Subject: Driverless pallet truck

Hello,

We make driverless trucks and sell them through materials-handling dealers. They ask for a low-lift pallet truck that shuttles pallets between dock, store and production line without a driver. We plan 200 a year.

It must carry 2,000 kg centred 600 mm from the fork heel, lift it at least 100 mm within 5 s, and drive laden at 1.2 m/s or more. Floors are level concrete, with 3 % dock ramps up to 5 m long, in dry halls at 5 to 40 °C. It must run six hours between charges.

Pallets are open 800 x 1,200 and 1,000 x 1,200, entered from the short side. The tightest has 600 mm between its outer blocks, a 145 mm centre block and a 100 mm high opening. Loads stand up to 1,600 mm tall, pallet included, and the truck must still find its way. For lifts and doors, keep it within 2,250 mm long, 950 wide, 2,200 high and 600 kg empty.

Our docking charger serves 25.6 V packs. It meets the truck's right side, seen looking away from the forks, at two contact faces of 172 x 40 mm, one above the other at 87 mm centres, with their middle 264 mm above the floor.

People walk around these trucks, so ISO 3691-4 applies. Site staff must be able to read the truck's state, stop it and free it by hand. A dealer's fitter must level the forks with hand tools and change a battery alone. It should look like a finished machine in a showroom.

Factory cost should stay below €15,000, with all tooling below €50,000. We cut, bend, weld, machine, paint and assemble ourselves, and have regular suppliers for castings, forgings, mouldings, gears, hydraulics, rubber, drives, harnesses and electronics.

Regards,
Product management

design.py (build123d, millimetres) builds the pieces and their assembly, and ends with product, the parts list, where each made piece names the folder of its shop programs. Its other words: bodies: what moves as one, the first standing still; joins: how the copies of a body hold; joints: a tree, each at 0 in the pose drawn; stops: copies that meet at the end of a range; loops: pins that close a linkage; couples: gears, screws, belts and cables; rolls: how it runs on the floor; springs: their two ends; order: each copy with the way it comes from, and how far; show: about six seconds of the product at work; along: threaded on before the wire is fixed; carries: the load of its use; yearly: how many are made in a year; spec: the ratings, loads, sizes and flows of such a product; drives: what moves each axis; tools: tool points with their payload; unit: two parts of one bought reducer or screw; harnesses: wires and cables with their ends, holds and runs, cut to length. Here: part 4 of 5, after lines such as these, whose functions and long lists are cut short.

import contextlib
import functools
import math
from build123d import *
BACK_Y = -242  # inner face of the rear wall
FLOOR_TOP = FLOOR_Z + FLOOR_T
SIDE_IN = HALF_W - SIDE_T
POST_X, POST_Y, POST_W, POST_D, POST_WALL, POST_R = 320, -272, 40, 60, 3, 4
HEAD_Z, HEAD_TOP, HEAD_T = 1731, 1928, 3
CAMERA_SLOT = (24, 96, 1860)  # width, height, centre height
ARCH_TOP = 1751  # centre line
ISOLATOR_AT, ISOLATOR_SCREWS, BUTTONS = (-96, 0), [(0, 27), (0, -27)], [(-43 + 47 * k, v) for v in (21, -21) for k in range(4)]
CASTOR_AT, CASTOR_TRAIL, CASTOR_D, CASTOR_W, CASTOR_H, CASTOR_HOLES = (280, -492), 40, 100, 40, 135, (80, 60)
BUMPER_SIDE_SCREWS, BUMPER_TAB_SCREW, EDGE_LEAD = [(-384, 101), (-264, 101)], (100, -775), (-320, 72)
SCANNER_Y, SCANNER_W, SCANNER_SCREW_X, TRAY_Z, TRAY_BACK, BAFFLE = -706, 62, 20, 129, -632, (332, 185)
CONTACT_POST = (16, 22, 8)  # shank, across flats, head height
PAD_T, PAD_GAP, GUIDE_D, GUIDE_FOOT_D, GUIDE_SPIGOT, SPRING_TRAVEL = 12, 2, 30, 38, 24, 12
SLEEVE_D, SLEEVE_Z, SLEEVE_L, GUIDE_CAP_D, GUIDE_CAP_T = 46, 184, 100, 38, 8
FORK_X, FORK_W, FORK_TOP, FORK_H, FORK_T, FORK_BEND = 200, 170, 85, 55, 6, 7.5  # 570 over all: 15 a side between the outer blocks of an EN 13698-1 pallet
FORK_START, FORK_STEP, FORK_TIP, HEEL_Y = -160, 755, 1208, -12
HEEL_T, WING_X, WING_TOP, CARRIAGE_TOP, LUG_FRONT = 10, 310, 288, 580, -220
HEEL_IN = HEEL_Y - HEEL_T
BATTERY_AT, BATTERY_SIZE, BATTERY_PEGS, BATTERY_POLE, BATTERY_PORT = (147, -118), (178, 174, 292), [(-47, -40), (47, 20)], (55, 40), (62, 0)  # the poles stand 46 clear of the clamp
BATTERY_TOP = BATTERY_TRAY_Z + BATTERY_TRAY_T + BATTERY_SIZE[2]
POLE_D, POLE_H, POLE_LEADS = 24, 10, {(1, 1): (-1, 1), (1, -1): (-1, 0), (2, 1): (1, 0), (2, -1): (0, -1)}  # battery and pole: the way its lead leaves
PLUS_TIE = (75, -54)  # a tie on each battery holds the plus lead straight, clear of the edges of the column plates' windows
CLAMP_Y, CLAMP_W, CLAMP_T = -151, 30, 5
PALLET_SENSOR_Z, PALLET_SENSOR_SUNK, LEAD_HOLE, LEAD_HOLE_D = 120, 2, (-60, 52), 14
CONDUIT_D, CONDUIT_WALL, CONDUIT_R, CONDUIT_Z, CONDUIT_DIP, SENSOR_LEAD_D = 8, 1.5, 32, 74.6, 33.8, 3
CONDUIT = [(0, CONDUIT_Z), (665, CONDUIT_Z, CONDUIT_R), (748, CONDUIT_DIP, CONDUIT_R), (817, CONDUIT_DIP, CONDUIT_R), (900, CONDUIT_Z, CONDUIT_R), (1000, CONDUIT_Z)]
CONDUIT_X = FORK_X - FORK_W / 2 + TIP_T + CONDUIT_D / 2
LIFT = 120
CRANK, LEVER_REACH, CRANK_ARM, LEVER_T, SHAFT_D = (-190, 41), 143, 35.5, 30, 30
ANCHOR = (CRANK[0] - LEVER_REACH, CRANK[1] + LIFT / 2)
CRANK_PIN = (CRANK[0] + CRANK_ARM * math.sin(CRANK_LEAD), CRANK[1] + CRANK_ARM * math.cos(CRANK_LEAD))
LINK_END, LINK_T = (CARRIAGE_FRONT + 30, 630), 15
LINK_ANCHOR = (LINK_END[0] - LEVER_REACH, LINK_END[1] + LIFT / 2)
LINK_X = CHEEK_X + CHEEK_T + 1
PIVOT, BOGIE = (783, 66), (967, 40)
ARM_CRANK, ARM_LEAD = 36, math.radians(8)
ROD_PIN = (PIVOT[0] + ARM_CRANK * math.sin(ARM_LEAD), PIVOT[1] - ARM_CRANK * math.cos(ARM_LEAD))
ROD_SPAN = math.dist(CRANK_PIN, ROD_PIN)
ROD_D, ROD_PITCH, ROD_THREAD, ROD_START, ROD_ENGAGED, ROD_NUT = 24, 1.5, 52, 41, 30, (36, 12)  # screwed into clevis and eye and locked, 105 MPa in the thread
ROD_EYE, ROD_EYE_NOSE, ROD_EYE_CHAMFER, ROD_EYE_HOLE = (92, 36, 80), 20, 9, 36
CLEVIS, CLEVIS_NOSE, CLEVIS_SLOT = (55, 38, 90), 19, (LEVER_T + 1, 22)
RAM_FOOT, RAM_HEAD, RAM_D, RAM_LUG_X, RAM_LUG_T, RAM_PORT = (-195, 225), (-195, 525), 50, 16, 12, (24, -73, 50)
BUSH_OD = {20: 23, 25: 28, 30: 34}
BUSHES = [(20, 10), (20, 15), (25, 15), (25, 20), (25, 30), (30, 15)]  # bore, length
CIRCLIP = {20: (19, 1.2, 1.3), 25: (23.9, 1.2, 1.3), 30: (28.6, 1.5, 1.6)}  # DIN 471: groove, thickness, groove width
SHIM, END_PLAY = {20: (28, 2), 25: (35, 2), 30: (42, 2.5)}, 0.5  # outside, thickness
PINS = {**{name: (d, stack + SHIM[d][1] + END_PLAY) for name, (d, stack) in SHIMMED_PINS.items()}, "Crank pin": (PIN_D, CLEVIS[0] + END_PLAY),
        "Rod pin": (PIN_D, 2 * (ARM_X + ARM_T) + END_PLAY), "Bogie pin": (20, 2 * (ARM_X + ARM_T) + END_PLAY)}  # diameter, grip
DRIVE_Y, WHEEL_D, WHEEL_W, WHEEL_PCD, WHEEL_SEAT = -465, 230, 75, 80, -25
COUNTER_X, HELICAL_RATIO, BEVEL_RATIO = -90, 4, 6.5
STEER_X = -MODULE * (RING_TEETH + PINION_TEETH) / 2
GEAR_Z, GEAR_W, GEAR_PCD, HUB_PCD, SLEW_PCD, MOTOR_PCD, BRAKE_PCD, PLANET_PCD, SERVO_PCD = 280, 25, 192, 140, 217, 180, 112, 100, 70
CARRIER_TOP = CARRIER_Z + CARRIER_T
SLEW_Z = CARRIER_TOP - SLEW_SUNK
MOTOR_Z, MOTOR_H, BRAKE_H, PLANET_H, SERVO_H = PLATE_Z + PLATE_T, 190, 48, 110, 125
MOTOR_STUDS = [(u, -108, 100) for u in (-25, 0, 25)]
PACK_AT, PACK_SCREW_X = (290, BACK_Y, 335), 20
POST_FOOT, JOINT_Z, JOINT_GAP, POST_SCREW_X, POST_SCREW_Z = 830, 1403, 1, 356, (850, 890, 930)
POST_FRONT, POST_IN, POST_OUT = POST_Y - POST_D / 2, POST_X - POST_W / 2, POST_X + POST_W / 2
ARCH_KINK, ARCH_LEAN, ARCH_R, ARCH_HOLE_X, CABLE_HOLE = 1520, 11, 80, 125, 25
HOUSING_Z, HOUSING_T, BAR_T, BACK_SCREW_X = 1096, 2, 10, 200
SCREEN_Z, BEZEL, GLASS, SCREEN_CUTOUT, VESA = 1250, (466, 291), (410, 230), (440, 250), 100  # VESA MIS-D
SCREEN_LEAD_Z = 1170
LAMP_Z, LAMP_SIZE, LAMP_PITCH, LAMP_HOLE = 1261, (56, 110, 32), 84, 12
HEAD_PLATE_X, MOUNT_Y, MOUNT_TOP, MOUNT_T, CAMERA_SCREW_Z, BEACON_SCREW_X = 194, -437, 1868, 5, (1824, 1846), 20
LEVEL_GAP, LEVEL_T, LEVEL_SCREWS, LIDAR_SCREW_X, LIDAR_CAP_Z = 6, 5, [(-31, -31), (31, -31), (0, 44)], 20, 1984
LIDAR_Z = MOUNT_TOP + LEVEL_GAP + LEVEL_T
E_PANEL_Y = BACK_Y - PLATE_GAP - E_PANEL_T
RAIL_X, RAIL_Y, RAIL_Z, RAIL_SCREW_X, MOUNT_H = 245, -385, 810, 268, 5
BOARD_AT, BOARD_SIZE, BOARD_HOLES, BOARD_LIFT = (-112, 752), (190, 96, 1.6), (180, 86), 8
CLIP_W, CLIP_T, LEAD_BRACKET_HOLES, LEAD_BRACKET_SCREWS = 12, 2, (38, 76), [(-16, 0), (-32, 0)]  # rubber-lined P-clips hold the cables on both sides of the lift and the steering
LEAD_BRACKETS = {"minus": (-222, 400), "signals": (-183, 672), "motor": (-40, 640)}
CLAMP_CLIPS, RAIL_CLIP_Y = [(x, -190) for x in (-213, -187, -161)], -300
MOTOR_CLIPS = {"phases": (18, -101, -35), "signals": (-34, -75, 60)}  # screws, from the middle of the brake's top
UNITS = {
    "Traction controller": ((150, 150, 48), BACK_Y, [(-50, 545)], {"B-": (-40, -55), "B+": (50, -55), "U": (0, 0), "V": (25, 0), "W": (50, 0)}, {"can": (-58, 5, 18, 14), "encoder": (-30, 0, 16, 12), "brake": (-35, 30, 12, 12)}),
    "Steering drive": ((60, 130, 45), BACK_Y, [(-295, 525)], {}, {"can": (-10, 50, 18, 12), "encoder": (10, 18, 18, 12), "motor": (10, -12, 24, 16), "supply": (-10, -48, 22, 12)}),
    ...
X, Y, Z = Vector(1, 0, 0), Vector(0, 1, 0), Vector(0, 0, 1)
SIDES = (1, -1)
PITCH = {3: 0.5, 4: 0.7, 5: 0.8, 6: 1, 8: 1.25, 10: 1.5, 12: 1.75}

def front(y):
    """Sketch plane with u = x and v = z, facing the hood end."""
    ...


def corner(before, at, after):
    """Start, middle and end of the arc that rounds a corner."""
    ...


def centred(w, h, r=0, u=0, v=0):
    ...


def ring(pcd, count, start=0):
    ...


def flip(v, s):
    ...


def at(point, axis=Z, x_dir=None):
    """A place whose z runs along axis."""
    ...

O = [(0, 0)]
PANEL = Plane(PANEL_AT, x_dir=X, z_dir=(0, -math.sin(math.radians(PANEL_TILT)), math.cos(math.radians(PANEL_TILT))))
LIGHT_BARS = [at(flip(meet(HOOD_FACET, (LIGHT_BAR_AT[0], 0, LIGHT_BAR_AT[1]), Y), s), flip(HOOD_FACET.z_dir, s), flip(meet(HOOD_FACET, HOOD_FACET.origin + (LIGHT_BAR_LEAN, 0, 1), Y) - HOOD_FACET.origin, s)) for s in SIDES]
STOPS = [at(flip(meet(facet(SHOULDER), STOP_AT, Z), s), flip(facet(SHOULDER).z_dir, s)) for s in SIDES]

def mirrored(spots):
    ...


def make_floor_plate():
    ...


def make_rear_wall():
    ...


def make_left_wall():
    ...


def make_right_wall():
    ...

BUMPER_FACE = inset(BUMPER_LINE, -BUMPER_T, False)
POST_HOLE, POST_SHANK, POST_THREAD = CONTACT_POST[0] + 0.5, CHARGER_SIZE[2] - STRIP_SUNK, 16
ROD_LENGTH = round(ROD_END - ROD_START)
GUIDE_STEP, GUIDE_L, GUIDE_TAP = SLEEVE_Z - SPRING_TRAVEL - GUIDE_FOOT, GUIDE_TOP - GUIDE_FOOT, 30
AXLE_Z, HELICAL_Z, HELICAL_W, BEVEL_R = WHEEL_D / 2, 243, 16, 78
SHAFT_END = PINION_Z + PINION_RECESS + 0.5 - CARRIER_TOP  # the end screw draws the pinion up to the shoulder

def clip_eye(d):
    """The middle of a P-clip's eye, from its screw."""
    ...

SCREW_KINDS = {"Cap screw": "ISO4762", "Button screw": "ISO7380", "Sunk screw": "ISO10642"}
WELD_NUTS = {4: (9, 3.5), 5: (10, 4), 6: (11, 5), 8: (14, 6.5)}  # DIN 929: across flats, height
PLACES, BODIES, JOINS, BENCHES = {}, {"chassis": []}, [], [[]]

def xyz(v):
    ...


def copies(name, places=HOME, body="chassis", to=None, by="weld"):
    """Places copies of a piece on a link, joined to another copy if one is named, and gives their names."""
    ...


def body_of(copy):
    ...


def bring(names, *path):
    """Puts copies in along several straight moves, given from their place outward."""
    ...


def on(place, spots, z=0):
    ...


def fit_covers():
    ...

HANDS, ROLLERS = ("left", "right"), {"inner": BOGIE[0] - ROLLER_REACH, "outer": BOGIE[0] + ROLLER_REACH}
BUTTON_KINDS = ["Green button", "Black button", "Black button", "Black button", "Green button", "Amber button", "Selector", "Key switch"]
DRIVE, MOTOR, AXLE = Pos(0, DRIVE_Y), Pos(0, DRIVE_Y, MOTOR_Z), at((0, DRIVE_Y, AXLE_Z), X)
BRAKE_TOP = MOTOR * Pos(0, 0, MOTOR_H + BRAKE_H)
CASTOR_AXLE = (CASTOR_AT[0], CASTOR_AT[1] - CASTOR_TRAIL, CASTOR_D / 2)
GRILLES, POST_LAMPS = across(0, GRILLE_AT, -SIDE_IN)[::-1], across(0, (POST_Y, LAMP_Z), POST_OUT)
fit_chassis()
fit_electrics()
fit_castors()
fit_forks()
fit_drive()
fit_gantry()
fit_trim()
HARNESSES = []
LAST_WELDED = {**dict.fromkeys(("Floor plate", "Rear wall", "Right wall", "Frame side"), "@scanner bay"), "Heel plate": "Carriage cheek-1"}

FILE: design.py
CUT_LIST = {
    "Battery link": [170], "Battery plus": [128, 150, 285, 430, 265], "Battery minus": [105, 345, 120], "Fuse feed": [190, 135, 495], "Isolator return": [230, 310], "Precharge": [315, 390, 225, 180, 255, 125, 125],
    "Wake-up feed": [97], "Wake-up": [115, 185, 105], "Drive feed": [165], "Traction plus": [95], "Traction minus": [89], "Pump feed": [155], "Pump plus": [190], "Pump minus": [285, 145], "Charge plus": [160],
    "Charge feed": [89], "Charge minus": [260, 150], "Steering supply": [130, 165, 95, 215], "Converter supply": [95, 205, 150, 145, 315], "Traction phases": [87, 500, 95],
    "Encoder and brake": [125, 105, 255, 85, 125, 330, 74, 70], "Steering motor": [225], "Steering encoder": [225], "Lift hose": [260],
    "Control": [115, 135, 110, 65, 155, 155, 160, 145, 195, 175, 275, 335, 260, 260, 190, 260, 135, 155, 395, 90, 245, 205, 200, 280, 115, 160, 235],
    "Buttons": [155, 155, 125, 130, 100, 95, 120, 125, 100, 95, 120, 135, 160], "Light bars": [140, 180, 215, 300, 90, 300], "Warning lamps": [135, 240, 190, 150, 660, 520, 185, 965, 105],
    "Coils": [110, 190, 170, 415, 130, 535, 370, 210, 120, 185], "Limit switches": [105, 150, 220, 265, 115, 150, 355],
    "Fork sensors": [90, 295, 195, 260, 95, 250, 255, 120, 195, 240, 155, 290, 1010, 120, 290, 1010, 120], "Computer network": [145], "Lidar": [210, 1415],
    "Scanner network": [175, 235, 150, 310, 270, 255], "Attitude sensor": [170], "Camera": [280, 1345], "Screen": [790],
}


def end(copy, by, point, out, **words):
    return {"on": copy, "by": by, "at": xyz(point), "out": xyz(Vector(out).normalized()), **words}


def on_unit(copy, spot, proud=0):
    name, number = copy.rsplit("-", 1)
    size, face, places, *_ = UNITS[name]
    x, z = places[int(number) - 1]
    return Vector(x + spot[0], face - size[2] - proud, z + spot[1])


def stud(copy, key, out, above=0):
    return end(copy, "ring M8", on_unit(copy, UNITS[copy[:-2]][3][key], above), out, row=xyz(-Y))


def socket(copy, key, by, **words):
    return end(copy, by, on_unit(copy, UNITS[copy[:-2]][4][key], 2), -Y, row=xyz(X), **words)


def where(copy):
    name, number = copy.rsplit("-", 1)
    return Plane(PLACES[name][int(number) - 1])


def own(copy, by, point, out, place=None, **words):
    """An end that is given in its piece's own coordinates."""
    plane = Plane(place) if place else where(copy)
    return end(copy, by, plane.from_local_coords(point), plane.from_local_coords(Vector(out)) - plane.origin, **words)


def header(ref):
    return {"board": "IO board-1", "ref": ref}


def mount(copy, point, normal, along, d):
    """Sticks a tie mount on a face as soon as its frame is welded and painted, and gives the hold for a bundle d across."""
    tie = copies("Tie mount", at(point, normal, along), body_of(copy), copy, "glue")
    for steps in [BENCHES[0], *(step["steps"] for step in BENCHES[0] if "group" in step)]:
        for k in [k for k, step in enumerate(steps) if LAST_WELDED.get(copy[:-2], copy) in step.get("put", ())]:
            steps.insert(k + 1, {"put": tie, "from": xyz(normal), "travel": 30})
    return {"tie": tie[0], "at": xyz(Vector(point) + normal * (MOUNT_H + d / 2 + 0.3)), "along": xyz(along)}


def clip(copy, screw_at, normal, toward, d):
    """Screws a P-clip to a face with its eye toward one side, and gives its hold."""
    place, body = at(screw_at, normal, -toward), body_of(copy)
    way_out = [Z * 200] if body == "forks" else [normal * 12, Z * (OVER_THE_MOTOR - place.position.Z), Y * -600]
    name = bring(copies(f"Cable clip {d}", place, body), *way_out)
    bring(copies("Cap screw M5x6", on(place, O, CLIP_T), body), *way_out)
    x, z = clip_eye(d)
    return {"by": name, "at": xyz((place * Pos(x, 0, z)).position), "along": xyz(Plane(place).y_dir)}


def carriage_clip(k, d):
    return clip("Battery clamp-1", (*CLAMP_CLIPS[k], BATTERY_TOP + CLAMP_T), Z, -X, d)


def wall_clip(bracket, hole, s, d):
    x, z = LEAD_BRACKETS[bracket]
    return clip(f"Lead bracket-{list(LEAD_BRACKETS).index(bracket) + 1}", (x + 3 * (s > 0), BACK_Y - LEAD_BRACKET_HOLES[hole], z), X * s, -Y, d)


def motor_clip(bundle, normal, toward, d):
    return clip("Motor cable bracket-1", (BRAKE_TOP * Pos(MOTOR_CLIPS[bundle])).position, normal, toward, d)


def conduit_hold(copy):
    return {"by": copy, "at": xyz(where(copy).origin), "along": xyz(Y)}


def rail(x, lane, d):
    """A tie on the cable rail, with the bundle in front of it, behind, above or below."""
    return {"tie": "Cable rail-1", "at": xyz(Vector(x, RAIL_Y + 1.5, RAIL_Z) + lane * (d / 2 + (8.3 if lane.Z else 1.8))), "along": xyz(X)}


def back_mount(x, z, along, d):
    return mount("Rear wall-1", (x, BACK_Y, z), -Y, along, d)


def side_mount(y, z, d):
    return mount("Right wall-1", (-SIDE_IN, y, z), X, Z, d)


def harness(name, ends, runs, holds, cover=None, **conductors):
    """Runs name ends and holds, with the points between them; their free lengths come from the cut list."""
    lengths = iter(CUT_LIST[name])
    runs = [[word for step in run[:-1] for word in ([step, next(lengths)] if isinstance(step, str) else [step])] + run[-1:] for run in runs]
    HARNESSES.append({"name": name, "ends": ends, "holds": holds, "runs": [{"via": run, "cover": cover} if cover else run for run in runs], **conductors})


def power_lead(name, net, size, amps, a, b, via, **holds):
    harness(name, {"a": a, "b": b}, [["a", *via, "b"]], holds, wires=[[net, "a.1", "b.1", size, amps]])


def patch(name, cable, a, b, via, **holds):
    harness(name, {"a": a, "b": b}, [["a", *via, "b"]], holds, cables=[{**cable, "from": "a", "to": "b"}])


def cores(nets, amps, first=1, second=1):
    return [[net, str(first + k), str(second + k), colour, amps] for k, (net, colour) in enumerate(zip(nets, ("brown", "white", "blue", "black", "grey", "pink")))]


def pair(nets, a, first, b, second, amps, size="0.5 mm2", colours=("red", "blue")):
    return [[net, f"{a}.{first + k}", f"{b}.{second + k}", f"{size} {colour}", amps] for k, (net, colour) in enumerate(zip(nets, colours))]


def stop_channel(k):
    """One channel of the stop circuit: out of the safety controller, through one contact of each button and back."""
    hops = (("STOP", f"safe.{3 + k}", f"left.{2 * k + 1}"), ("LINK", f"left.{2 * k + 2}", f"right.{2 * k + 1}"), ("CLEAR", f"right.{2 * k + 2}", f"safe.{5 + k}"))
    return [[f"{net}_{'AB'[k]}", a, b, f"{THIN} {SIGNAL[k]}", 0.05] for net, a, b in hops]


def sensor_cables(nets, plugged=()):
    """A plugged sensor has the pins of IEC 60947-5-2: supply on 1 and 3, output on 4."""
    return [{"kind": "3x0.14 robot cable", "d": SENSOR_LEAD_D, "from": "io", "to": name,
             "cores": [["+24V_SENSE", str(3 * k + 1), "1", "brown", 0.05], [net, str(3 * k + 2), "4" if name in plugged else "2", "black", 0.05], ["GND", str(3 * k + 3), "3", "blue", 0.05]]}
            for k, (name, net) in enumerate(nets.items())]


def bus(nets, a, first, b, second):
    return {"kind": "2x0.25 twisted pair", "d": 3, "from": a, "to": b, "cores": cores(nets, 0.05, first, second)}


def pole(k, s):
    return own(f"Battery-{k}", "ring M8", (s * BATTERY_POLE[0], BATTERY_POLE[1], BATTERY_SIZE[2] + POLE_H), POLE_LEADS[k, s], row=xyz(Z))


RED_25, BLACK_25, RED_16, BLACK_16 = "25 mm2 flex red", "25 mm2 flex black", "16 mm2 flex red", "16 mm2 flex black"
SUPPLY, CAN, SIGNAL, THIN = ("+24V", "GND"), ("CAN_H", "CAN_L"), ("yellow", "green"), "0.34 mm2"
OVER_THE_MOTOR = 740  # the fitter's way in
LUG = 3  # a second lug on a stud lies this much higher
UP_THE_POST = [(POST_X, POST_Y, z) for z in (POST_FOOT - 10, 1000, 1300)]
OVER_THE_ARCH = [*UP_THE_POST, (POST_X, POST_Y, ARCH_KINK), (288, POST_Y, 1686), (260, POST_Y, 1733), (205, POST_Y, ARCH_TOP), (150, POST_Y, ARCH_TOP - 4), (ARCH_HOLE_X, POST_Y, ARCH_TOP + 20), (ARCH_HOLE_X - 4, POST_Y - 6, ARCH_TOP + 50)]


def lane(points, s, dy=0):
    return [xyz(flip(point, s) + Y * dy) for point in points]


# ---- Battery, charging and drive power
power_lead("Battery link", "MID", BLACK_25, 70, pole(1, -1), pole(2, 1), [])
power_lead("Battery plus", "PACK", RED_25, 70, pole(1, 1), own("Isolator body-1", "ring M8", (-15, 0, -56), -X),
           [[165, -48, 514], "left", "right", [-200, -45, 520], [-229, -90, 528], "out", [-226, -250, 525], [-228, -335, 580], [-234, -325, 720], "rail", [-225, -350, 880], [-170, -450, 905]],
           left=mount("Battery-1", (*PLUS_TIE, BATTERY_TOP), Z, X, 9), right=mount("Battery-2", (-PLUS_TIE[0], PLUS_TIE[1], BATTERY_TOP), Z, X, 9), out=carriage_clip(0, 9), rail=clip("Cable rail-1", (3 - RAIL_X, RAIL_CLIP_Y, RAIL_Z), X, -Y, 9))
power_lead("Battery minus", "B-", BLACK_25, 70, pole(2, -1), stud("Negative bar-1", 0, -Z), ["out", [-200, -260, 535], [-205, -345, 510], "wall", [-200, -320, 345], [-187, -285, 345]], out=carriage_clip(1, 9), wall=wall_clip("minus", 1, 1, 9))
power_lead("Fuse feed", "B+", RED_25, 60, stud("Fuse block-1", "feed", Z), own("Isolator body-1", "ring M8", (15, 0, -56 - LUG), (-0.6, -1, 0), row=xyz(-PANEL.z_dir)), ["low", "high", [-320, -370, 760], [-230, -450, 835], [-130, -490, 855]], low=side_mount(-290, 510, 9), high=side_mount(-290, 640, 9))
power_lead("Isolator return", "B+", RED_25, 70, own("Isolator body-1", "ring M8", (15, 0, -56), (0.5, -1, 0)), stud("Contactor-1", "top", Z), [[-45, -480, 850], [0, -400, 825], "rail", [130, -400, 815], [135, -385, 740], [110, -320, 680]], rail=rail(60, Z, 9))
harness("Precharge", {"in": stud("Fuse block-1", 4, Z), "safe": socket("Safety controller-1", "precharge", "pluggable 5.08 2", keyed="coding pin in way 1"), "resistor": socket("Precharge resistor-1", "leads", "lead", pitch=6), "out": stud("Fuse block-2", 3, Z)},
        [["in", [-250, -290, 368], [-335, -315, 450], "side", [-345, -325, 700], [-275, -385, 800], "r1", [-70, -384, 835], [-20, -365, 890], "safe"],
         ["safe", [5, -365, 880], "r2", [145, -355, 775], [134, -300, 680], "main", [142, -292, 550], "resistor"], ["resistor", [140, -292, 495], "out"]],
        {"side": side_mount(-312, 580, 2.4), "r1": rail(-165, Z, 2.4), "r2": rail(105, Y, 2.4), "main": mount("Contactor-1", (125, -280, 620), X, Z, 2.4)},
        wires=[["B+", "in.1", "safe.1", "0.75 mm2 red", 0.6], ["PRECHARGE", "safe.2", "resistor.2", "0.75 mm2 red", 0.6], ["DRIVE", "resistor.1", "out.1", "0.75 mm2 red", 0.6]])
power_lead("Wake-up feed", "CHARGE+", RED_16, 8, stud("Contactor-3", "low", X, LUG), stud("Wake-up fuse-1", "feed", X), [[-255, -292, 150]])
harness("Wake-up", {"in": stud("Wake-up fuse-1", 1, -X), "out": stud("Fuse block-1", 3, -Z), "diode": socket("Wake-up diode-1", "leads", "lead", pitch=6)},
        [["in", [-352, -285, 108], [-325, -298, 90], "diode"], ["diode", [-270, -290, 95], [-246, -258, 150], "wall", "out"]], {"wall": back_mount(-246, 215, Z, 3)}, wires=[["WAKE", "in.1", "diode.1", "1.5 mm2 red", 8], ["B+", "diode.2", "out.1", "1.5 mm2 red", 8]])
power_lead("Drive feed", "DRIVE", RED_25, 70, stud("Contactor-1", "low", -Z), stud("Fuse block-2", "feed", Z), [[68, -306, 495]])
power_lead("Traction plus", "DRIVE", RED_25, 70, stud("Fuse block-2", 1, Z), stud("Traction controller-1", "B+", X), [])
power_lead("Traction minus", "B-", BLACK_25, 70, stud("Negative bar-1", 4, Z), stud("Traction controller-1", "B-", -Z), [])
power_lead("Pump feed", "DRIVE", RED_16, 50, stud("Fuse block-2", 4, Z), stud("Contactor-2", "low", -Z), [])
power_lead("Pump plus", "PUMP+", RED_16, 50, stud("Contactor-2", "top", X), own("Power pack-1", "ring M8", (16, -118, 170), Z, row=xyz(-Y)), [[285, -335, 600]])
power_lead("Pump minus", "B-", BLACK_16, 50, own("Power pack-1", "ring M8", (-16, -118, 170), -X, row=xyz(-Y)), stud("Negative bar-1", 5, X), [[215, -345, 470], [185, -285, 380], "wall"], wall=back_mount(100, 368, X, 7.5))
power_lead("Charge plus", "CHARGE+", RED_16, 50, own("Contact post-4", "ring M8", (0, 0, CONTACT_POST[2]), (1, -1, 0), row=xyz(X)), stud("Contactor-3", "low", -X), [[-358, -350, 176]])
power_lead("Charge feed", "B+", RED_16, 50, stud("Contactor-3", "top", Z), stud("Fuse block-1", 1, -Z), [])
power_lead("Charge minus", "B-", BLACK_16, 50, own("Contact post-1", "ring M8", (0, 0, CONTACT_POST[2]), (1, -0.3, 0), row=xyz(X)), stud("Negative bar-1", 1, -Z), [[-335, -345, 270], [-270, -275, 266], "wall", [-160, -272, 310]], wall=back_mount(-215, 266, X, 7.5))
harness("Steering supply", {"plus": stud("Fuse block-2", 2, Z), "minus": stud("Negative bar-1", 3, Z), "drive": socket("Steering drive-1", "supply", "XT60")},
        [["plus", [70, -268, 462], "mid", "join"], ["minus", "join"], ["join", [-240, -300, 440], [-285, -335, 460], "drive"]], {"mid": back_mount(0, 445, X, 4.6), "join": back_mount(-160, 445, X, 8.5)},
        wires=[["DRIVE", "plus.1", "drive.1", "AWG12 silicone red", 19], ["B-", "minus.1", "drive.2", "AWG12 silicone black", 19]])
harness("Converter supply", {"plus": stud("Fuse block-1", 2, Z), "minus": stud("Negative bar-1", 2, Z), "dc": socket("DC converter-1", "in", "pluggable 5.08 2")},
        [["plus", "join"], ["minus", [-180, -260, 420], "join"], ["join", [-352, -262, 460], "low", "high", [-300, -335, 745], [-235, -360, 780], [-200, -355, 830], "dc"]], {"join": back_mount(-310, 400, X, 6), "low": side_mount(-265, 520, 6), "high": side_mount(-265, 660, 6)},
        wires=[["B+", "plus.1", "dc.1", "1.5 mm2 red", 9], ["B-", "minus.1", "dc.2", "1.5 mm2 black", 9]])
PHASES = {phase: xyz(where("Traction stator-1").from_local_coords(spot)) for phase, spot in zip("UVW", MOTOR_STUDS)}
harness("Traction phases", {"drive": {**stud("Traction controller-1", "V", Z), "pins": {phase: stud("Traction controller-1", phase, Z)["at"] for phase in PHASES}}, "motor": end("Traction stator-1", "ring M8", PHASES["V"], Z, row=xyz(-Y), pins=PHASES)},
        [["drive", "wall", [-22, -335, 730], [-10, -440, 770], [0, -555, 690], "head", "motor"]], {"wall": wall_clip("motor", 0, 1, 19), "head": motor_clip("phases", -Y, -X, 19)}, "braid",
        wires=[[phase, f"drive.{phase}", f"motor.{phase}", BLACK_25, 70] for phase in PHASES])

harness("Encoder and brake", {"counter": socket("Traction controller-1", "encoder", "Micro-Fit 2x2"), "encoder": own("Traction encoder-1", "lead", (0, -29, 14), -Y),
                              "driver": socket("Traction controller-1", "brake", "Micro-Fit 2x1"), "safe": socket("Safety controller-1", "brake", "pluggable 3.81 4"), "brake": own("Brake body-1", "lead", (-30, -42, BRAKE_H), Z)},
        [["counter", "wall"], ["safe", [-62, -365, 835], "rail", [-158, -372, 785], [-120, -350, 690], "split"], ["split", "driver"], ["split", [-75, -338, 590], "wall"],
         ["wall", [-52, -360, 715], [-50, -430, 745], [-30, -510, 730], "head"], ["head", "encoder"], ["head", "brake"]],
        {"rail": rail(-110, Z, 8), "split": {"at": [-102, -345, 630], "along": xyz(Z)}, "wall": wall_clip("motor", 1, -1, 9), "head": motor_clip("signals", Y, X, 9)},
        cables=[{"kind": "4x0.14 screened robot cable", "d": 4.5, "from": "counter", "to": "encoder", "cores": cores(("ENC_5V", "ENC_D+", "ENC_0V", "ENC_D-"), 0.1)},
                {"kind": "2x0.5 robot cable", "d": 4.5, "from": "driver", "to": "safe", "cores": cores(("BRAKE+", "BRAKE-"), 1.3)},
                {"kind": "2x0.5 robot cable", "d": 4.5, "from": "safe", "to": "brake", "cores": cores(("BRAKE_SAFE+", "BRAKE_SAFE-"), 1.3, 3)}])
harness("Steering motor", {"a": socket("Steering drive-1", "motor", "MR60"), "b": own("Steering stator-1", "MR60", (-38, 0, 75), -X, row=xyz(Y))}, [["a", [-285, -420, 512], "b"]], {}, "braid",
        wires=[[f"STEER_{phase}", f"a.{k + 1}", f"b.{k + 1}", "AWG12 silicone black", 20] for k, phase in enumerate("UVW")])
patch("Steering encoder", {"kind": "4x0.14 screened robot cable", "d": 4.5, "cores": cores(("ANGLE_5V", "ANGLE_D+", "ANGLE_0V", "ANGLE_D-"), 0.1)}, socket("Steering drive-1", "encoder", "Micro-Fit 2x2"),
      own("Steering stator-1", "Micro-Fit 2x2", (-38, 0, 108), -X, row=xyz(Y)), [[-280, -425, 544]])
patch("Lift hose", {"kind": "hydraulic hose 12x6, 225 bar", "d": 12}, own("Power pack-1", "fitting", (-48, -34, 0), -X), own("Ram barrel-1", "fitting", RAM_PORT, X), [])

# ---- Control supply, buses and the stop circuit
harness("Control", {
    "dc": socket("DC converter-1", "out", "pluggable 3.81 16", keyed="coding pin in way 1"), "safe": socket("Safety controller-1", "io", "pluggable 3.81 16", keyed="coding pin in way 16"),
    "bus": socket("Safety controller-1", "bus", "pluggable 3.81 8"), "pc": socket("Computer-1", "io", "pluggable 3.81 6", keyed="coding pin in way 6"), "net": socket("Ethernet switch-1", "supply", "pluggable 3.81 2"),
    "io": header("J1"), "traction": socket("Traction controller-1", "can", "Micro-Fit 2x4"), "steering": socket("Steering drive-1", "can", "Micro-Fit 2x3"), "main": socket("Contactor-1", "coil", "Mini-Fit 2x2", keyed="label K1"),
    "left": own("Stop button-1", "M12 4", (0, 0, -36), -Z, STOPS[0]), "right": own("Stop button-2", "M12 4", (0, 0, -36), -Z, STOPS[1]), "fan": own("Fan-1", "lead", (-20, -40, 8), -Y),
    "edge": end("Safety edge-1", "M8 3", (BUMPER_FACE[0][0], *EDGE_LEAD), X), "scanner": own("Scanner-1", "lead", (14, SCANNER_W / 2 - 2, 32), Y, pitch=2)},
    [["r1", "r2", "r3", "r4", "r5"], ["dc", [-145, -380, 860], "r2"], ["safe", [-25, -375, 850], "r3"], ["bus", [-55, -365, 890], [-60, -395, 840], "r2"], ["pc", [85, -375, 850], "r4"], ["io", [-40, -340, 785], [-10, -390, 788], "r3"], ["net", [105, -375, 750], "r4"],
     ["main", [95, -345, 630], [95, -392, 760], "r4"], ["traction", [-125, -335, 565], [-145, -380, 740], "r2"], ["left", [290, -400, 890], "r5"], ["right", [-290, -400, 890], "r1"], ["fan", [-320, -385, 780], "r1"],
     ["r1", [-320, -370, 760], "s1"], ["steering", [-335, -330, 590], "s1"], ["s1", "s2", [-352, -335, 260], "s3", [-345, -322, 85], "edge"],
     ["r5", [232, -385, 770], [226, -290, 695], "w0", [234, -252, 600], "w1", "w2", [160, -278, 220], [160, -272, 110], "f1", "f2", "f3", [172, -635, 78], [120, -660, 84], "scanner"]],
    {**{f"r{k + 1}": rail(x, -Y, 13) for k, x in enumerate((-205, -95, 35, 140, 200))}, "s1": side_mount(-335, 660, 6), "s2": side_mount(-335, 510, 3), "s3": side_mount(-335, 130, 3),
     "w0": back_mount(228, 665, Z, 5), "w1": back_mount(228, 470, Z, 5), "w2": back_mount(165, 290, Z, 5), **{f"f{k + 1}": mount("Floor plate-1", (*spot, FLOOR_TOP), Z, Y, 5) for k, spot in enumerate(((158, -335), (186, -435), (186, -590)))}},
    "braid", cables=[bus(("RS485_A", "RS485_B"), "pc", 3, "io", 3), bus(CAN, "pc", 5, "bus", 1), bus(CAN, "bus", 3, "traction", 1), bus(CAN, "traction", 7, "steering", 1)],
    wires=[*pair(SUPPLY, "dc", 1, "pc", 1, 2.4), *pair(SUPPLY, "dc", 3, "net", 1, 0.5), *pair(SUPPLY, "dc", 5, "safe", 1, 0.6), *pair(SUPPLY, "dc", 7, "io", 1, 2.2, THIN), *pair(SUPPLY, "dc", 9, "scanner", 1, 0.2, THIN), *pair(SUPPLY, "dc", 11, "fan", 1, 0.1, THIN),
           *stop_channel(0), *stop_channel(1), *[[f"EDGE_{'AB'[k]}", f"safe.{7 + k}", f"edge.{pin}", f"{THIN} {SIGNAL[k]}", 0.01] for k, pin in enumerate((1, 3))],
           *pair(("OSSD_A", "OSSD_B"), "safe", 9, "scanner", 3, 0.05, THIN, SIGNAL), *pair(("MAIN+", "MAIN-"), "safe", 11, "main", 1, 0.35),
           *pair(("STO_A", "STO_B"), "safe", 13, "traction", 3, 0.05, THIN, SIGNAL), *pair(("STO_A", "STO_B"), "safe", 15, "steering", 3, 0.05, THIN, SIGNAL),
           *pair(SUPPLY, "dc", 13, "traction", 5, 0.3, THIN), *pair(SUPPLY, "dc", 15, "steering", 5, 0.3, THIN),
           *pair(("MIRROR_A", "MIRROR_B"), "bus", 5, "main", 3, 0.01, THIN, SIGNAL), *pair(("FIELD_A", "FIELD_B"), "bus", 7, "scanner", 5, 0.01, THIN, SIGNAL)])

# ---- The I/O board's branches
SECOND_CONTACTS = {"b5": "CREEP", "b6": "RESET", "b7": "MANUAL"}  # these go to the safety controller
harness("Buttons", {"io": header("J2"), "dc": socket("DC converter-1", "key", "pluggable 3.81 2", keyed="coding pin in way 2"), "safe": socket("Safety controller-1", "console", "pluggable 3.81 10"), "isolator": own("Isolator body-1", "screw", (0, 19, -56), -Z, pitch=8),
                    **{f"b{k + 1}": own(f"{kind}-{BUTTON_KINDS[:k + 1].count(kind)}", "screw", (0, 0, -36), -Z, pitch=8 if k < 4 else 4) for k, kind in enumerate(BUTTON_KINDS)}},
        [["io", [-140, -340, 800], "rail", [-20, -378, 845], "fan"], ["dc", [-126, -345, 840], [-115, -376, 812], "rail"], *[["fan", f"b{k + 1}"] for k in range(8)], ["safe", [-10, -360, 905], "fan"], ["fan", [-40, -425, 905], "isolator"]],
        {"rail": rail(-75, Y, 7), "fan": {"at": [34, -425, 880], "along": xyz(PANEL.z_dir)}},
        wires=[*[wire for k in range(8) for wire in pair(("+24V_SENSE", f"BUTTON{k + 1}"), "io", 2 * k + 1, f"b{k + 1}", 1, 0.01, "0.25 mm2", ("red", "white"))], *pair(("KEY_A", "KEY_B"), "dc", 1, "b8", 3, 0.01, "0.25 mm2", SIGNAL),
               *[wire for k, (button, net) in enumerate(SECOND_CONTACTS.items()) for wire in pair((net + "_A", net + "_B"), "safe", 2 * k + 1, button, 3, 0.01, "0.25 mm2", SIGNAL)],
               *pair(("ISOLATOR_A", "ISOLATOR_B"), "safe", 7, "isolator", 1, 0.01, "0.25 mm2", SIGNAL)])
harness("Light bars", {"io": header("J3"), **{hand: own(f"Light bar-{k + 1}", "JST PH 2", (0, 0, 0), -Z, LIGHT_BARS[k]) for k, hand in enumerate(HANDS)}},
        [["io", [-96, -340, 785], "mid"], ["mid", "centre", "l", [285, -450, 720], "left"], ["mid", "r", [-285, -450, 720], "right"]], {"mid": rail(-140, -Z, 4), "centre": rail(10, -Z, 3), "l": rail(215, -Z, 3), "r": rail(-225, -Z, 3)},
        wires=[wire for k, hand in enumerate(HANDS) for wire in pair(("+24V_OUT", "BARS"), "io", 2 * k + 1, hand, 1, 0.25, "AWG24")])
harness("Warning lamps", {"io": header("J4"), **{hand: own(f"Post lamp-{k + 1}", "JST PH 2", (0, 0, 0), -Z, POST_LAMPS[k]) for k, hand in enumerate(HANDS)}, "beacon": own("Beacon base-1", "JST PH 2", (0, 0, 0), Z), "voice": own("Speaker-1", "lead", (0, 0, 38), Z)},
        [["io", [-70, -335, 800], "mid"], ["mid", [90, -376, 810], "l"], ["mid", [-110, -368, 810], "r"], ["l", [270, -365, 840], "voice"], ["l", [240, -350, 785], [305, -290, 785], *lane(UP_THE_POST[:2], 1, -18), [POST_X, -280, 1235], "left"],
         ["r", [-240, -350, 785], [-305, -285, 785], *lane(UP_THE_POST[:2], -1), "split"], ["split", "right"], ["split", *lane(OVER_THE_ARCH[2:], -1), [-100, -320, 1785], "head", [-15, -390, 1758], "beacon"]],
        {"mid": rail(-25, Y, 5), "l": rail(205, Y, 4), "r": rail(-190, Y, 4), "split": {"at": [-POST_X, POST_Y, 1120], "along": xyz(Z)}, "head": mount("Head plate-1", (-60, -360, HEAD_Z + 3), Z, X, 3)}, "sleeve",
        wires=[wire for k, (name, net) in enumerate((("left", "LAMP_L"), ("right", "LAMP_R"), ("beacon", "BEACON"), ("voice", "VOICE"))) for wire in pair(("+24V_OUT", net), "io", 2 * k + 1, name, 1, 0.2, "AWG24")])
harness("Coils", {"io": header("J5"), "safe": socket("Safety controller-1", "coils", "pluggable 3.81 6", keyed="coding pin in way 1"), "pump": socket("Contactor-2", "coil", "Mini-Fit 2x2", keyed="label K2"), "valve": own("Power pack-1", "lead", (2, -136, 0), -X), "charge": socket("Contactor-3", "coil", "Mini-Fit 2x2", keyed="label K3")},
        [["io", [-67, -295, 685], "mid"], ["mid", "l"], ["l", [185, -325, 655], "pump"], ["l", [225, -320, 640], [232, -325, 540], "pack", [240, -360, 310], "valve"], ["mid", [-150, -300, 694], [-215, -300, 710], [-240, -355, 745], [-295, -340, 740], [-295, -262, 680], "r", [-262, -305, 590], [-255, -305, 540], [-300, -360, 440], "s1", [-345, -350, 300], "charge"],
         ["mid", [0, -275, 680], "panel", [0, -290, 790], [-5, -355, 815], "safe"]],
        {"panel": mount("Electrical panel-1", (0, E_PANEL_Y, 745), -Y, Z, 5), "mid": back_mount(-30, 665, X, 4), "l": back_mount(150, 665, X, 4), "pack": mount("Power pack-1", (PACK_AT[0] - 48, -325, 355), -X, Z, 3), "r": back_mount(-295, 625, Z, 3), "s1": side_mount(-360, 370, 3)}, "sleeve",
        wires=[wire for k, (coil, net, amps) in enumerate((("pump", "PUMP", 0.35), ("valve", "LOWER", 0.5), ("charge", "CHARGE", 0.35))) for wire in (
            ["+24V_OUT", f"io.{2 * k + 1}", f"safe.{2 * k + 1}", THIN + " red", amps], [net + "_SAFE", f"safe.{2 * k + 2}", f"{coil}.1", THIN + " red", amps], [net, f"io.{2 * k + 2}", f"{coil}.2", THIN + " blue", amps])])
harness("Limit switches", {"io": header("J6"), **{name: own(f"Proximity switch-{k + 1}", "lead", (0, 0, -45), -Z) for k, name in enumerate(("low", "high", "home"))}},
        [["io", [-142, -290, 680], "upper", "lower"], ["lower", [-140, -300, 410], [-125, -300, 345], "high"], ["lower", [-143, -305, 410], [-128, -295, 355], "foot", [-112, -290, 225], "low"], ["lower", [-110, -270, 455], "mid", [15, -300, 435], [110, -335, 470], [135, -420, 465], "home"]],
        {"upper": back_mount(-143, 640, Z, 4), "lower": mount("Traction controller-1", (-125, -268, 500), -X, Z, 4), "foot": back_mount(-100, 275, Z, 3), "mid": back_mount(-30, 425, X, 3)}, cables=sensor_cables({"low": "LIFT_LOW", "high": "LIFT_HIGH", "home": "STEER_HOME"}))
FLANK_X = FORK_X - FORK_W / 2
IN_THE_CONDUIT = [(CONDUIT_X, p.X, p.Y) for k in range(1, len(CONDUIT) - 1) for p in corner(*CONDUIT[k - 1:k + 2])]
BATTERY_BUS = ("BMS_H", "BMS_L", "BMS_0V")
harness("Fork sensors", {"io": header("J7"), "pc": socket("Computer-1", "battery", "pluggable 3.81 3"), "pallet": own("Pallet sensor-1", "lead", (0, 0, -45), -Z),
                         **{f"battery{k}": own(f"Battery-{k}", "Micro-Fit 2x3", (*BATTERY_PORT, BATTERY_SIZE[2] + 2), Z, row=xyz(X)) for k in (1, 2)},
                         **{hand: own(f"Tip sensor-{k + 1}", "M5 3", (-s * 30, -24, -10), -s * X, fitted_in_place=True) for k, (s, hand) in enumerate(zip(SIDES, HANDS))}},
        [["io", [-174, -320, 705], "wall", [-174, -345, 580], [-174, -290, 515], "out"], ["pc", [110, -360, 865], [70, -365, 835], "rail", [-120, -365, 775], "wall"],
         ["out", [-165, -155, 512], "top", [-72, -128, 526], [-25, -105, 528], [0, -60, 490], "high", "low"], ["low", [0, -60, 155], [0, -85, 135], "pallet"],
         ["out", [-168, -140, 530], [-115, -120, 560], "battery2"], ["top", [-72, -128, 532], [-40, -112, 532], [45, -112, 532], "pack", [165, -118, 545], "battery1"],
         *[["low", *lane([(25, -40, 95), (FLANK_X - 25, LEAD_HOLE[0] - 4, LEAD_HOLE[1] + 2), (FLANK_X + 3, *LEAD_HOLE), (CONDUIT_X + 6, -38, 63)], s), f"{hand}_heel", *lane(IN_THE_CONDUIT, s), f"{hand}_tip",
            *lane([(FORK_X - 68, 1085, 70)], s), hand] for s, hand in zip(SIDES, HANDS)]],
        {"wall": wall_clip("signals", 1, 1, 8), "rail": rail(-20, Z, 4), "out": carriage_clip(2, 8), "top": mount("Battery clamp-1", (-115, CLAMP_Y, BATTERY_TOP + CLAMP_T), Z, X, 8),
         "pack": mount("Battery-1", (92, BATTERY_AT[1], BATTERY_TOP), Z, X, 3.5), "high": mount("Heel plate-1", (0, HEEL_IN, 430), -Y, Z, 4), "low": mount("Heel plate-1", (0, HEEL_IN, 186), -Y, Z, 4),
         **{name: conduit_hold(f"Conduit bush-{k + 1}") for k, name in enumerate(f"{hand}_{mouth}" for hand in HANDS for mouth in ("heel", "tip"))}},
        cables=[*sensor_cables({"left": "TIP_L", "right": "TIP_R", "pallet": "PALLET"}, plugged=HANDS),
                *[{"kind": "3x0.14 twisted robot cable", "d": 3.5, "from": a, "to": b, "cores": cores(BATTERY_BUS, 0.05, first)} for a, first, b in (("pc", 1, "battery2"), ("battery2", 4, "battery1"))]])

# ---- Data
CAT6, USB = {"kind": "Cat6", "d": 5}, {"kind": "USB cable", "d": 4, "amps": 1}
patch("Computer network", CAT6, socket("Computer-1", "lan", "RJ45"), socket("Ethernet switch-1", "pc", "RJ45"), [[124, -368, 800]])
patch("Lidar", CAT6, socket("Ethernet switch-1", "lidar", "RJ45"), own("Lidar-1", "M12 8", (40, 0, 16), X), [[195, -350, 750], [240, -280, 750], "foot", [320, -258, 780], *lane(OVER_THE_ARCH, 1, 5), [122, -320, 1850], [118, -370, 1885]], foot=back_mount(288, 750, X, 5))
patch("Scanner network", CAT6, socket("Ethernet switch-1", "scanner", "RJ45"), own("Scanner-1", "lead", (-14, SCANNER_W / 2 - 2, 32), Y), [[200, -345, 735], [207, -290, 705], "w0", [226, -262, 625], [228, -262, 570], "w1", "w2", [138, -285, 220], [135, -275, 110], "f1", [166, -420, 68], [172, -480, 68], "f2", [150, -632, 80], [90, -648, 90], [20, -643, 93]],
      w0=back_mount(207, 668, Z, 5), w1=back_mount(205, 450, Z, 5), w2=back_mount(142, 325, Z, 5), f1=mount("Floor plate-1", (135, -330, FLOOR_TOP), Z, Y, 5), f2=mount("Floor plate-1", (160, -580, FLOOR_TOP), Z, Y, 5))
patch("Attitude sensor", USB, socket("Computer-1", "imu", "USB-A"), socket("Attitude sensor-1", "usb", "USB-C"), [[70, -365, 790]])
patch("Camera", USB, socket("Computer-1", "usb", "USB-A"), own("Camera-1", "USB-C", (13, -30, 12), X, row=xyz(Z)), [[185, -368, 860], [220, -335, 790], [245, -265, 772], "foot", [318, -262, 795], *lane(OVER_THE_ARCH, 1, -5), [112, -330, 1828], [85, -415, 1830]], foot=back_mount(288, 777, X, 4))
patch("Screen", USB, socket("Computer-1", "screen", "USB-C"), own("Screen-1", "USB-C", (150, SCREEN_LEAD_Z - SCREEN_Z, -30), X, row=xyz(Z)), [[225, -362, 872], [270, -320, 800], [298, -270, 775], *lane(UP_THE_POST[:2], 1, 16), [POST_X + 5, POST_Y, 1140], [POST_IN, POST_Y, SCREEN_LEAD_Z]])
for loom in HARNESSES:
    loom["after"] = BENCHES[0][-1]["put"][-1]
fit_covers()


# ======== Pieces and axes
def thread(d, spots, z0, z1, male=False, pitch=None, plane=Plane.XY, **words):
    return [{"male": male, "d": d, "pitch": pitch or PITCH[d], "from": xyz(plane.from_local_coords((*spot, z0))), "to": xyz(plane.from_local_coords((*spot, z1))), **words} for spot in spots]


def made(material, finish, *names, **words):
    return {name: {"folder": name.lower().replace(" ", "_"), "material": material, "finish": finish, **words} for name in names}


def bought(sold_as, *parts, **words):
    """The parts of one unit, each as (name, grams, material, finish) and its threads, if it has any."""
    return {name: {"bought": sold_as, "grams": grams, "material": material, "finish": finish, **({"threads": threads[0]} if threads else {}), **words} for name, grams, material, finish, *threads in parts}


def hinge(name, parent, point, axis, moves=None, **words):
    return {"name": name, "type": "hinge", "on": parent, "moves": moves or name, "at": xyz(point), "axis": xyz(axis), **words}


def raised(lift):
    """A step of the lift; the floor rocks the bogies back by as much as the rods swing the arms down."""
    lever = Vector(CRANK) - ANCHOR
    turn = math.degrees(math.asin((lever.Y + lift) / lever.length) - math.asin(lever.Y / lever.length))
    pin = (Vector(CRANK_PIN) - CRANK).rotate(Axis.Z, turn) + CRANK - PIVOT
    swing = ARM_LEAD - math.atan2(pin.X, -pin.Y) - math.acos((pin.length ** 2 + ARM_CRANK ** 2 - ROD_SPAN ** 2) / (2 * pin.length * ARM_CRANK))
    return {"move": {"lift": lift, **{f"{hand} bogie": round(math.degrees(swing), 2) + 0.0 for hand in HANDS}}, "seconds": 0.35, "steady": True}


S235, S355, DC01, CRMO = "mild steel S235", "structural steel S355", "steel DC01", "alloy steel 42CrMo4"
BLACK, WHITE, ORANGE, RED = "#26262a paint", "#e6e6e6 paint", "#e0701c plastic", "#d81e28 plastic"
BARREL_THREAD, SENSOR_THREAD = thread(22, O, 0, -20, True, 1), thread(12, O, 0, -45, True, 1)
BUTTON_NAMES = {"Green button": ("push-button, green", "#4cc72e plastic"), "Black button": ("push-button, black", "black plastic"), "Amber button": ("push-button, amber, raised", "#eda012 plastic"),
                "Selector": ("selector switch, two positions", "black plastic"), "Key switch": ("key switch, two positions", "chrome")}
UNIT_NAMES = {
    "Traction controller": ("AC motor controller 24 V 80 A, 200 A peak, brake output, isolated 24 V logic with two-channel STO and CANopen Safety", 1400),
    "Steering drive": ("servo drive 24 V 20 A, 50 A peak, isolated 24 V logic with two-channel STO and CANopen Safety", 450),
    "Fuse block": ("bolt-down fuse block 32 V, feed on the end stud, four fused ways", 320),
    "Negative bar": ("insulated bus bar 150 A, six M8 studs", 330),
    "Contactor": ("DC contactor 150 A, 24 V 8 W coil with suppressor (pins 1-2), mirror contact (3-4)", 430),
    "Precharge resistor": ("aluminium-housed resistor 47 ohm 25 W, with leads", 30),
    "Wake-up diode": ("blocking diode module 60 V with 8 A current limit, with leads", 80),
    "Wake-up fuse": ("bolt-down fuse holder 32 V with a 10 A fuse, two M8 studs", 70),
    "Computer": ("fanless vehicle computer 24 V 35 W, two CAN, RS-485, Wi-Fi", 1300),
    "Ethernet switch": ("industrial PoE Ethernet switch 24 V 12 W", 250),
    "Safety controller": ("safety controller PL d, 24 V 4 W, force-guided relay outputs 6 A with read-back, monitored reset, CANopen Safety", 400),
    "DC converter": ("isolated DC converter 18-36 V to 24 V 200 W, fused ways, remote on, reverse-polarity protected", 620),
    "Attitude sensor": ("six-axis attitude sensor, USB 5 V 0.5 W", 60),
}
PIECES = {
    **made("ABS", WHITE, "Hood", "Head shell"),
    **made("ABS", BLACK, "Skirt", "Console"),
    **made(S235, BLACK, "Floor plate", "Left wall", "Right wall", "Scanner tray", "Scanner baffle", "Bumper tab", "Left bumper bracket", "Right bumper bracket", "Battery lid", "Battery clamp", "Button plate", "Fork nose", "Fork conduit"),
    **made(S355, BLACK, "Bumper band", "Rear wall", "Frame web", "Link lug", "Ram lug", "Fork blade", "Left tip cheek", "Right tip cheek", "Carriage cheek", "Crank lug", "Battery tray", "Column plate", "Column rib", "Cross member",
           "Crank lever", "Crank hub", "Upper link", "Arm plate", "Arm bridge", "Pivot boss", "Rocker", "Drive carrier", "Guide sleeve", "Frame side", "Carrier seat", "Wall rib", "Ram rib", "Castor shelf"),
    **made(S355, BLACK, "Heel plate", threads=thread(12, [(0, PALLET_SENSOR_Z)], 0, HEEL_T, pitch=1, plane=front(HEEL_Y))),
    **made(S235, WHITE, "Post", "Post lug", "Cross bar", "Screen housing", "Screen back", "Arch", "Arch foot", "Head plate"),
    **made(S235, "zinc steel", "Hood bracket", "Skirt bracket", "Console bracket", "Console rib", "Home bracket", "Levelling plate", "Electrical panel", "Cable rail", "Spring cap", "Motor plate",
           "Pivot keeper", "Pivot spacer", "Grille", "Lead bracket", "Motor cable bracket"),
    **made(S355, WHITE, "Lidar bracket"),
    **made(S355, "zinc steel", "Castor pad"),
    **made(CRMO, "zinc steel", "Rod eye", threads=thread(ROD_D, O, ROD_EYE_NOSE - ROD_EYE[2], ROD_EYE_NOSE - ROD_EYE[2] + ROD_EYE_HOLE - 3, pitch=ROD_PITCH)),
    **made(CRMO, "zinc steel", "Pull rod", threads=thread(ROD_D, O, 0, ROD_THREAD, True, ROD_PITCH, left=True) + thread(ROD_D, O, ROD_LENGTH, ROD_LENGTH - ROD_THREAD, True, ROD_PITCH)),
    **made(CRMO, "zinc steel", "Clevis", threads=thread(ROD_D, O, CLEVIS[2] - CLEVIS_NOSE, ROD_START - 3, pitch=ROD_PITCH, left=True)),
    **made(CRMO, "steel", *PINS, "Pivot pin", "Roller axle", "Crank shaft", "Ring gear", "Steering pinion"),  # all 42CrMo4 is bought quenched and tempered to 30 HRC
    **made(S355, "zinc steel", "Guide column", threads=thread(10, O, GUIDE_L, GUIDE_L - GUIDE_TAP + 4)),
    **made("spring steel", "blackened steel", "Castor spring"),
    **made("PA6 V0", "#72b434 plastic", "Charging plate"),
    **made("brass C260", "brass", "Charging strip"),
    **made("brass C360", "brass", "Contact post", threads=thread(8, O, CONTACT_POST[2], CONTACT_POST[2] - POST_THREAD)),
    **made("acetal (POM)", "black plastic", "Lidar cap"),
    **made("FR4", "green plastic", "IO board"),
    **bought("helical and spiral bevel wheel gearbox 26:1, 350 Nm, 1200 kg wheel load, oil filled",
             ("Gearbox case", 17000, "cast iron", "dark grey paint", thread(8, ring(GEAR_PCD, 6), GEAR_Z, GEAR_Z - 18)), ("Gearbox input", 700, "steel", "steel"), ("Gearbox countershaft", 2200, "steel", "steel"),
             ("Gearbox output", 4500, "steel", "steel", thread(10, ring(WHEEL_PCD, 5), WHEEL_SEAT, WHEEL_SEAT - 18))),
    **bought("drive wheel 230 x 75, polyurethane on cast iron, 1200 kg", ("Drive wheel hub", 5600, "cast iron", "dark grey paint"), ("Drive tyre", 1350, "polyurethane", ORANGE)),
    **bought("AC traction motor 24 V 1.5 kW, 3000 rpm, 4.8 Nm", ("Traction stator", 13000, "aluminium", "aluminium", thread(6, ring(BRAKE_PCD, 3, 90), MOTOR_H, MOTOR_H - 16)), ("Traction rotor", 5000, "steel", "steel")),
    **bought("spring-applied disc brake 16 Nm, 24 V 30 W, with release screws for towing", ("Brake body", 3000, "steel", "zinc steel", thread(4, ring(72, 2), BRAKE_H, BRAKE_H - 10)), ("Brake disc", 300, "steel", "steel")),
    **bought("safety encoder SIL 2, 4096 steps, serial, 5 V, blind hollow shaft 10", ("Traction encoder", 200, "aluminium", "black paint")),
    **bought("sealed four-point slewing bearing 110 x 240 x 30", ("Slewing outer ring", 3700, "bearing steel", "steel"), ("Slewing inner ring", 3700, "bearing steel", "steel")),
    **bought("planetary gearbox 40:1, size 80, keyed input hub", ("Planetary case", 1700, "steel", "black paint", thread(5, ring(SERVO_PCD, 4, 45), PLANET_H, PLANET_H - 12)), ("Planetary input", 250, "steel", "steel"), ("Planetary output", 900, "steel", "steel", thread(8, O, SHAFT_END, SHAFT_END + 19))),
    **bought("servo motor 24 V 400 W, 3000 rpm, 1.27 Nm, with battery-free multi-turn absolute encoder SIL 2", ("Steering stator", 1000, "aluminium", "black paint"), ("Steering rotor", 450, "steel", "steel")),
    **bought("heavy swivel castor 100 x 40, 40 trail, polyurethane, 500 kg", ("Castor plate", 750, "steel", "zinc steel"), ("Castor fork", 650, "steel", "zinc steel"), ("Castor hub", 750, "cast iron", "zinc steel"), ("Castor tyre", 160, "polyurethane", ORANGE)),
    **bought("pallet truck roller 80 x 70, polyurethane on steel, 600 kg", ("Load roller", 750, "steel", ORANGE)),
    **bought("single-acting hydraulic cylinder 50 x 120, 200 bar, 25 eyes", ("Ram barrel", 3900, "steel", "black paint"), ("Ram rod", 4100, "steel", "chrome")),
    **bought("hydraulic power pack 24 V 1 kW, 1.2 cc gear pump, 0.7 l tank, check valve, 155 bar relief, lowering valve 12 W and hand lowering screw with a 5 l/min flow regulator", ("Power pack", 9500, "steel", "black paint", thread(10, mirrored([(PACK_SCREW_X, 0)]), 0, 22, plane=front(0)))),
    **bought("LiFePO4 battery 12.8 V 150 Ah with protection, thermistor, 125 A fuse, isolated CAN port and sunk handle", ("Battery", 17500, "steel", "#30507c paint", thread(8, BATTERY_PEGS, 0, 16))),
    **bought("clip-on insulating terminal cover for an M8 pole and 25 mm2 lug", ("Pole cover", 9, "PVC", "black plastic")),
    **{name: bought(sold_as, (name, grams, "aluminium", "grey paint"))[name] for name, (sold_as, grams) in UNIT_NAMES.items()},
    **bought("pressure-sensitive safety edge 40 x 23, 8k2, self-adhesive", ("Safety edge", 1100, "rubber EPDM", "black rubber")),
    **bought("safety laser scanner PL d, 270 degrees, switched fields, 24 V 4 W", ("Scanner", 350, "aluminium", RED, thread(5, mirrored([(SCANNER_SCREW_X, 0)]), 0, 14))),
    **bought("navigation lidar 360 degrees, PoE 8 W", ("Lidar", 600, "aluminium", RED, thread(4, mirrored([(LIDAR_SCREW_X, 0)]), 0, 10) + thread(4, O, LIDAR_CAP_Z - LIDAR_Z, LIDAR_CAP_Z - LIDAR_Z - 10))),
    **bought("depth camera, USB 5 V 2 W", ("Camera", 90, "aluminium", "black paint", thread(4, [(0, z - CAMERA_SLOT[2]) for z in CAMERA_SCREW_Z], 0, 8))),
    **bought("LED beacon 24 V 3 W, amber", ("Beacon base", 90, "aluminium", "black paint", thread(4, mirrored([(BEACON_SCREW_X, 0)]), 0, -10)), ("Beacon lens", 30, "PC", "#d9661a plastic")),
    **bought("panel-mount touch screen 18.5 inch, USB-C 15 W", ("Screen", 3800, "aluminium", "#8c8c8c paint", thread(4, centred(VESA, VESA), HOUSING_T - POST_D, HOUSING_T - POST_D + 10)), ("Screen glass", 240, "glass", "#34333c paint")),

    **bought("LED side lamp 24 V 2 W, red", ("Post lamp", 90, "PC", "#c8484c plastic")),
    **bought("LED light bar 24 V 6 W, blue", ("Light bar", 110, "PC", "#1e8cff plastic")),
    **bought("fork-tip photoelectric sensor 24 V 1 W, PNP", ("Tip sensor", 90, "PBT", "#e3d620 plastic")),
    **bought("inductive proximity switch M12, 24 V, PNP, 4 mm", ("Proximity switch", 25, "brass", "nickel", SENSOR_THREAD)),
    **bought("diffuse photoelectric sensor M12, 24 V, PNP", ("Pallet sensor", 25, "brass", "nickel", SENSOR_THREAD)),
    **bought("fan 80 x 15, 24 V 2 W", ("Fan", 60, "PBT", "black plastic")),
    **bought("voice alarm speaker 24 V 5 W", ("Speaker", 220, "ABS", "#b4b4b4 plastic")),
    **bought("emergency stop button 22 mm, 2 NC (pins 1-2 and 3-4), 24 V 3 A, M12 socket", ("Stop button", 45, "PA6", RED, BARREL_THREAD)),
    **bought("mushroom head 60 mm for a battery isolator", ("Isolator knob", 70, "PA6", RED, BARREL_THREAD)),
    **bought("battery isolator switch 48 V 150 A with auxiliary contact", ("Isolator body", 330, "PA6", "black plastic", thread(22, O, 0, -14, pitch=1) + thread(5, ISOLATOR_SCREWS, 0, -14))),
    **{name: entry for kind, (sold_as, colour) in BUTTON_NAMES.items() for name, entry in bought(f"22 mm {sold_as}, 24 V 3 A", (kind, 25, "zinc", "black paint" if kind == "Black button" else "chrome", BARREL_THREAD), (kind + " cap", 4, "PC", colour)).items()},
    **bought("ring nut M22x1 for panel controls", ("Panel nut", 2, "PA6", "black plastic", thread(22, O, 0, 5, pitch=1))),
    **bought("thin panel nut M12x1, hexagon 17, 4 thick, brass", ("Sensor nut", 4.6, "brass", "nickel", thread(12, O, 0, 4, pitch=1))),
    **bought("thin nut DIN 439 M24x1.5", ("Rod nut", 62, "steel", "zinc steel", thread(ROD_D, O, 0, ROD_NUT[1], pitch=ROD_PITCH))),
    **bought("thin nut DIN 439 M24x1.5 LH, left-hand thread", ("Left-hand rod nut", 62, "steel", "zinc steel", thread(ROD_D, O, 0, ROD_NUT[1], pitch=ROD_PITCH, left=True))),
    **bought("square-ended parallel key DIN6885 B 6 x 6 x 32, steel C45", ("Key", 9, "steel C45", "steel")),
    **bought("shim ring 20 x 28 x 1, steel, DIN 988", ("Shim ring", 2.3, "steel", "steel")),
    **{f"Shim {d}": {"bought": f"shim ring {d} x {outside} x {t}, steel, DIN 988", "material": "steel", "finish": "steel", "grams": round(0.0061 * (outside ** 2 - d ** 2) * t, 1)} for d, (outside, t) in SHIM.items()},
    **bought("aluminium round spacer M5 x 8, plain, outside 10", ("Panel spacer", 1.5, "aluminium", "aluminium")),
    **bought("self-adhesive cable tie mount 19 x 19", ("Tie mount", 0.8, "PA6", "black plastic")),
    **bought("weld stud M4 x 20 with a 10 mm flange, steel 4.8", ("Weld stud", 2, "mild steel", "steel", thread(4, O, 0, -19, True))),
    **bought("large washer ISO 7093 6.4 x 18 x 1.6", ("Large washer", 2.8, "steel", "blackened steel")),
    **{name: bought(f"open rubber grommet for a {d} mm hole in 3 mm", (name, grams, "rubber EPDM", "black rubber"))[name] for name, d, grams in (("Lamp grommet", LAMP_HOLE, 0.7), ("Cable grommet", CABLE_HOLE, 1.6))},
    **bought(f"open rubber grommet for a {LEAD_HOLE_D} mm hole in {FORK_T} mm", ("Fork grommet", 1.2, "rubber EPDM", "black rubber")),
    **bought("rubber end bush for a 5 mm bore and a 3 mm cable", ("Conduit bush", 0.3, "rubber EPDM", "black rubber")),
    **bought("large washer ISO 7093 8.4 x 24 x 2", ("End washer", 6.2, "steel", "zinc steel")),
    **bought("rubber edge trim for 12 mm plate, joined to a ring", ("Window trim", 24, "rubber EPDM", "black rubber")),
    **{name: bought(f"rubber-lined steel P-clip DIN 3016, {name.split()[-1]} x {CLIP_W}, for M5", (name, 4 + int(name.split()[-1]) // 2, "steel", "zinc steel"))[name] for name in PLACES if name.startswith("Cable clip")},
    **bought("slotted spring pin ISO 8752 8 x 45, heavy duty, 42.76 kN", ("Spring pin", 10, "spring steel", "blackened steel")),
    **bought("hardened dowel pin 16 m6 x 60, steel, ISO 8734", ("Steering stop", 94, "bearing steel", "steel")),
    **{f"Weld nut M{d}": {"bought": f"hexagon weld nut DIN 929 M{d}", "material": "mild steel", "finish": "steel", "grams": round(0.005 * flats ** 2 * height, 1), "threads": thread(d, O, 0, height)} for d, (flats, height) in WELD_NUTS.items()},
    **bought("rubber spacer 4.5 x 10 x 7.5, fitted squeezed to 6", ("Levelling buffer", 0.5, "rubber NBR", "black rubber")),
    **bought("male-female hexagon standoff M3 x 8 + 6, 5.5 across flats, brass", ("Board standoff", 1.8, "brass", "brass", thread(3, O, 0, -6, True) + thread(3, O, BOARD_LIFT, BOARD_LIFT - 6))),
    **{f"Bush {d}x{length}": {"bought": f"wrapped composite bush {d} x {BUSH_OD[d]} x {length}", "material": "mild steel strip with sintered bronze and PTFE lining", "finish": "tin-plated steel", "grams": round(0.0059 * (BUSH_OD[d] ** 2 - d ** 2) * length, 1)} for d, length in BUSHES},
    **{f"Circlip {d}": {"bought": f"shaft circlip DIN 471 {d} x {t}, groove {groove} x {width}", "material": "spring steel", "finish": "blackened steel", "grams": round(0.0028 * d * d * t, 1), "flexible": True} for d, (groove, t, width) in CIRCLIP.items()},  # they flex only under the pliers
    **{name: {"bought": "BEARING 6204"} for name in ("Bearing inner ring", "Bearing outer ring")},
    **{name: {"bought": f"{SCREW_KINDS[name.rsplit(' ', 1)[0]]} {name.split()[-1]}", **({} if name.startswith("Cap") else {"finish": "zinc steel"})} for name in PLACES if " screw M" in name},
    "Washer M4": {"bought": "ISO7089 M4"}, "Nut M4": {"bought": "ISO4032 M4"}, "Nut M8": {"bought": "ISO4032 M8"},
}
JOINTS = [
    hinge("steering", "chassis", (0, DRIVE_Y, SLEW_Z + 14), Z, "steering head", range=[-90, 90]),
    hinge("traction", "steering head", AXLE.position, X, "drive wheel"),
    hinge("countershaft", "steering head", (COUNTER_X, DRIVE_Y, HELICAL_Z), Z),
    hinge("traction rotor", "steering head", MOTOR.position, Z),
    hinge("pinion", "chassis", (STEER_X, DRIVE_Y, CARRIER_TOP), Z),
    hinge("steering rotor", "chassis", (STEER_X, DRIVE_Y, CARRIER_TOP + PLANET_H), Z),
    hinge("ram barrel", "chassis", (0, *RAM_FOOT), X),
    {"name": "lift", "type": "slide", "on": "ram barrel", "moves": "ram rod", "at": [0, *RAM_HEAD], "axis": xyz(Z), "range": [0, LIFT]},
    hinge("crank", "chassis", (FORK_X, *ANCHOR), X),
    hinge("forks", "crank", (FORK_X, *CRANK), X),
]
LOOPS = [{"between": ["ram rod", "forks"], "at": [0, *RAM_HEAD], "axis": xyz(X)}]
for s, hand in zip(SIDES, HANDS):
    JOINTS += [
        hinge(f"{hand} link", "chassis", (s * LINK_X, *LINK_ANCHOR), X),
        hinge(f"{hand} rod", "crank", (s * FORK_X, *CRANK_PIN), X),
        hinge(f"{hand} arm", "forks", (s * FORK_X, *PIVOT), X),
        hinge(f"{hand} bogie", f"{hand} arm", (s * FORK_X, *BOGIE), X, range=[-6, 48], holds_by="load"),  # it rocks freely; this is what the lift and a 10 mm step ask
        *[hinge(f"{hand} {end} roller", f"{hand} bogie", (s * FORK_X, y, BOGIE[1]), X) for end, y in ROLLERS.items()],
        {"name": f"{hand} suspension", "type": "slide", "on": "chassis", "moves": f"{hand} plunger", "at": xyz(flip((*CASTOR_AT, SLEEVE_Z + SLEEVE_L / 2), s)), "axis": xyz(Z), "range": [-SPRING_TRAVEL, SPRING_TRAVEL], "holds_by": "load"},
        hinge(f"{hand} castor", f"{hand} plunger", flip((*CASTOR_AT, 112), s), Z),
        hinge(f"{hand} castor wheel", f"{hand} castor", flip(CASTOR_AXLE, s), X),
    ]
    LOOPS += [{"between": [f"{hand} link", "forks"], "at": [s * LINK_X, *LINK_END], "axis": xyz(X)}, {"between": [f"{hand} rod", f"{hand} arm"], "at": [s * FORK_X, *ROD_PIN], "axis": xyz(X)}]
PAYLOAD, LOAD_CENTRE = 2000, [0, HEEL_Y + 600, FORK_TOP]

if __name__ == "__main__":
    assembly = Compound(children=[
        PLACES["Floor plate"][0] * make_floor_plate(),  # Floor plate-1
        PLACES["Rear wall"][0] * make_rear_wall(),  # Rear wall-1
        PLACES["Left wall"][0] * make_left_wall(),  # Left wall-1
        PLACES["Right wall"][0] * make_right_wall(),  # Right wall-1
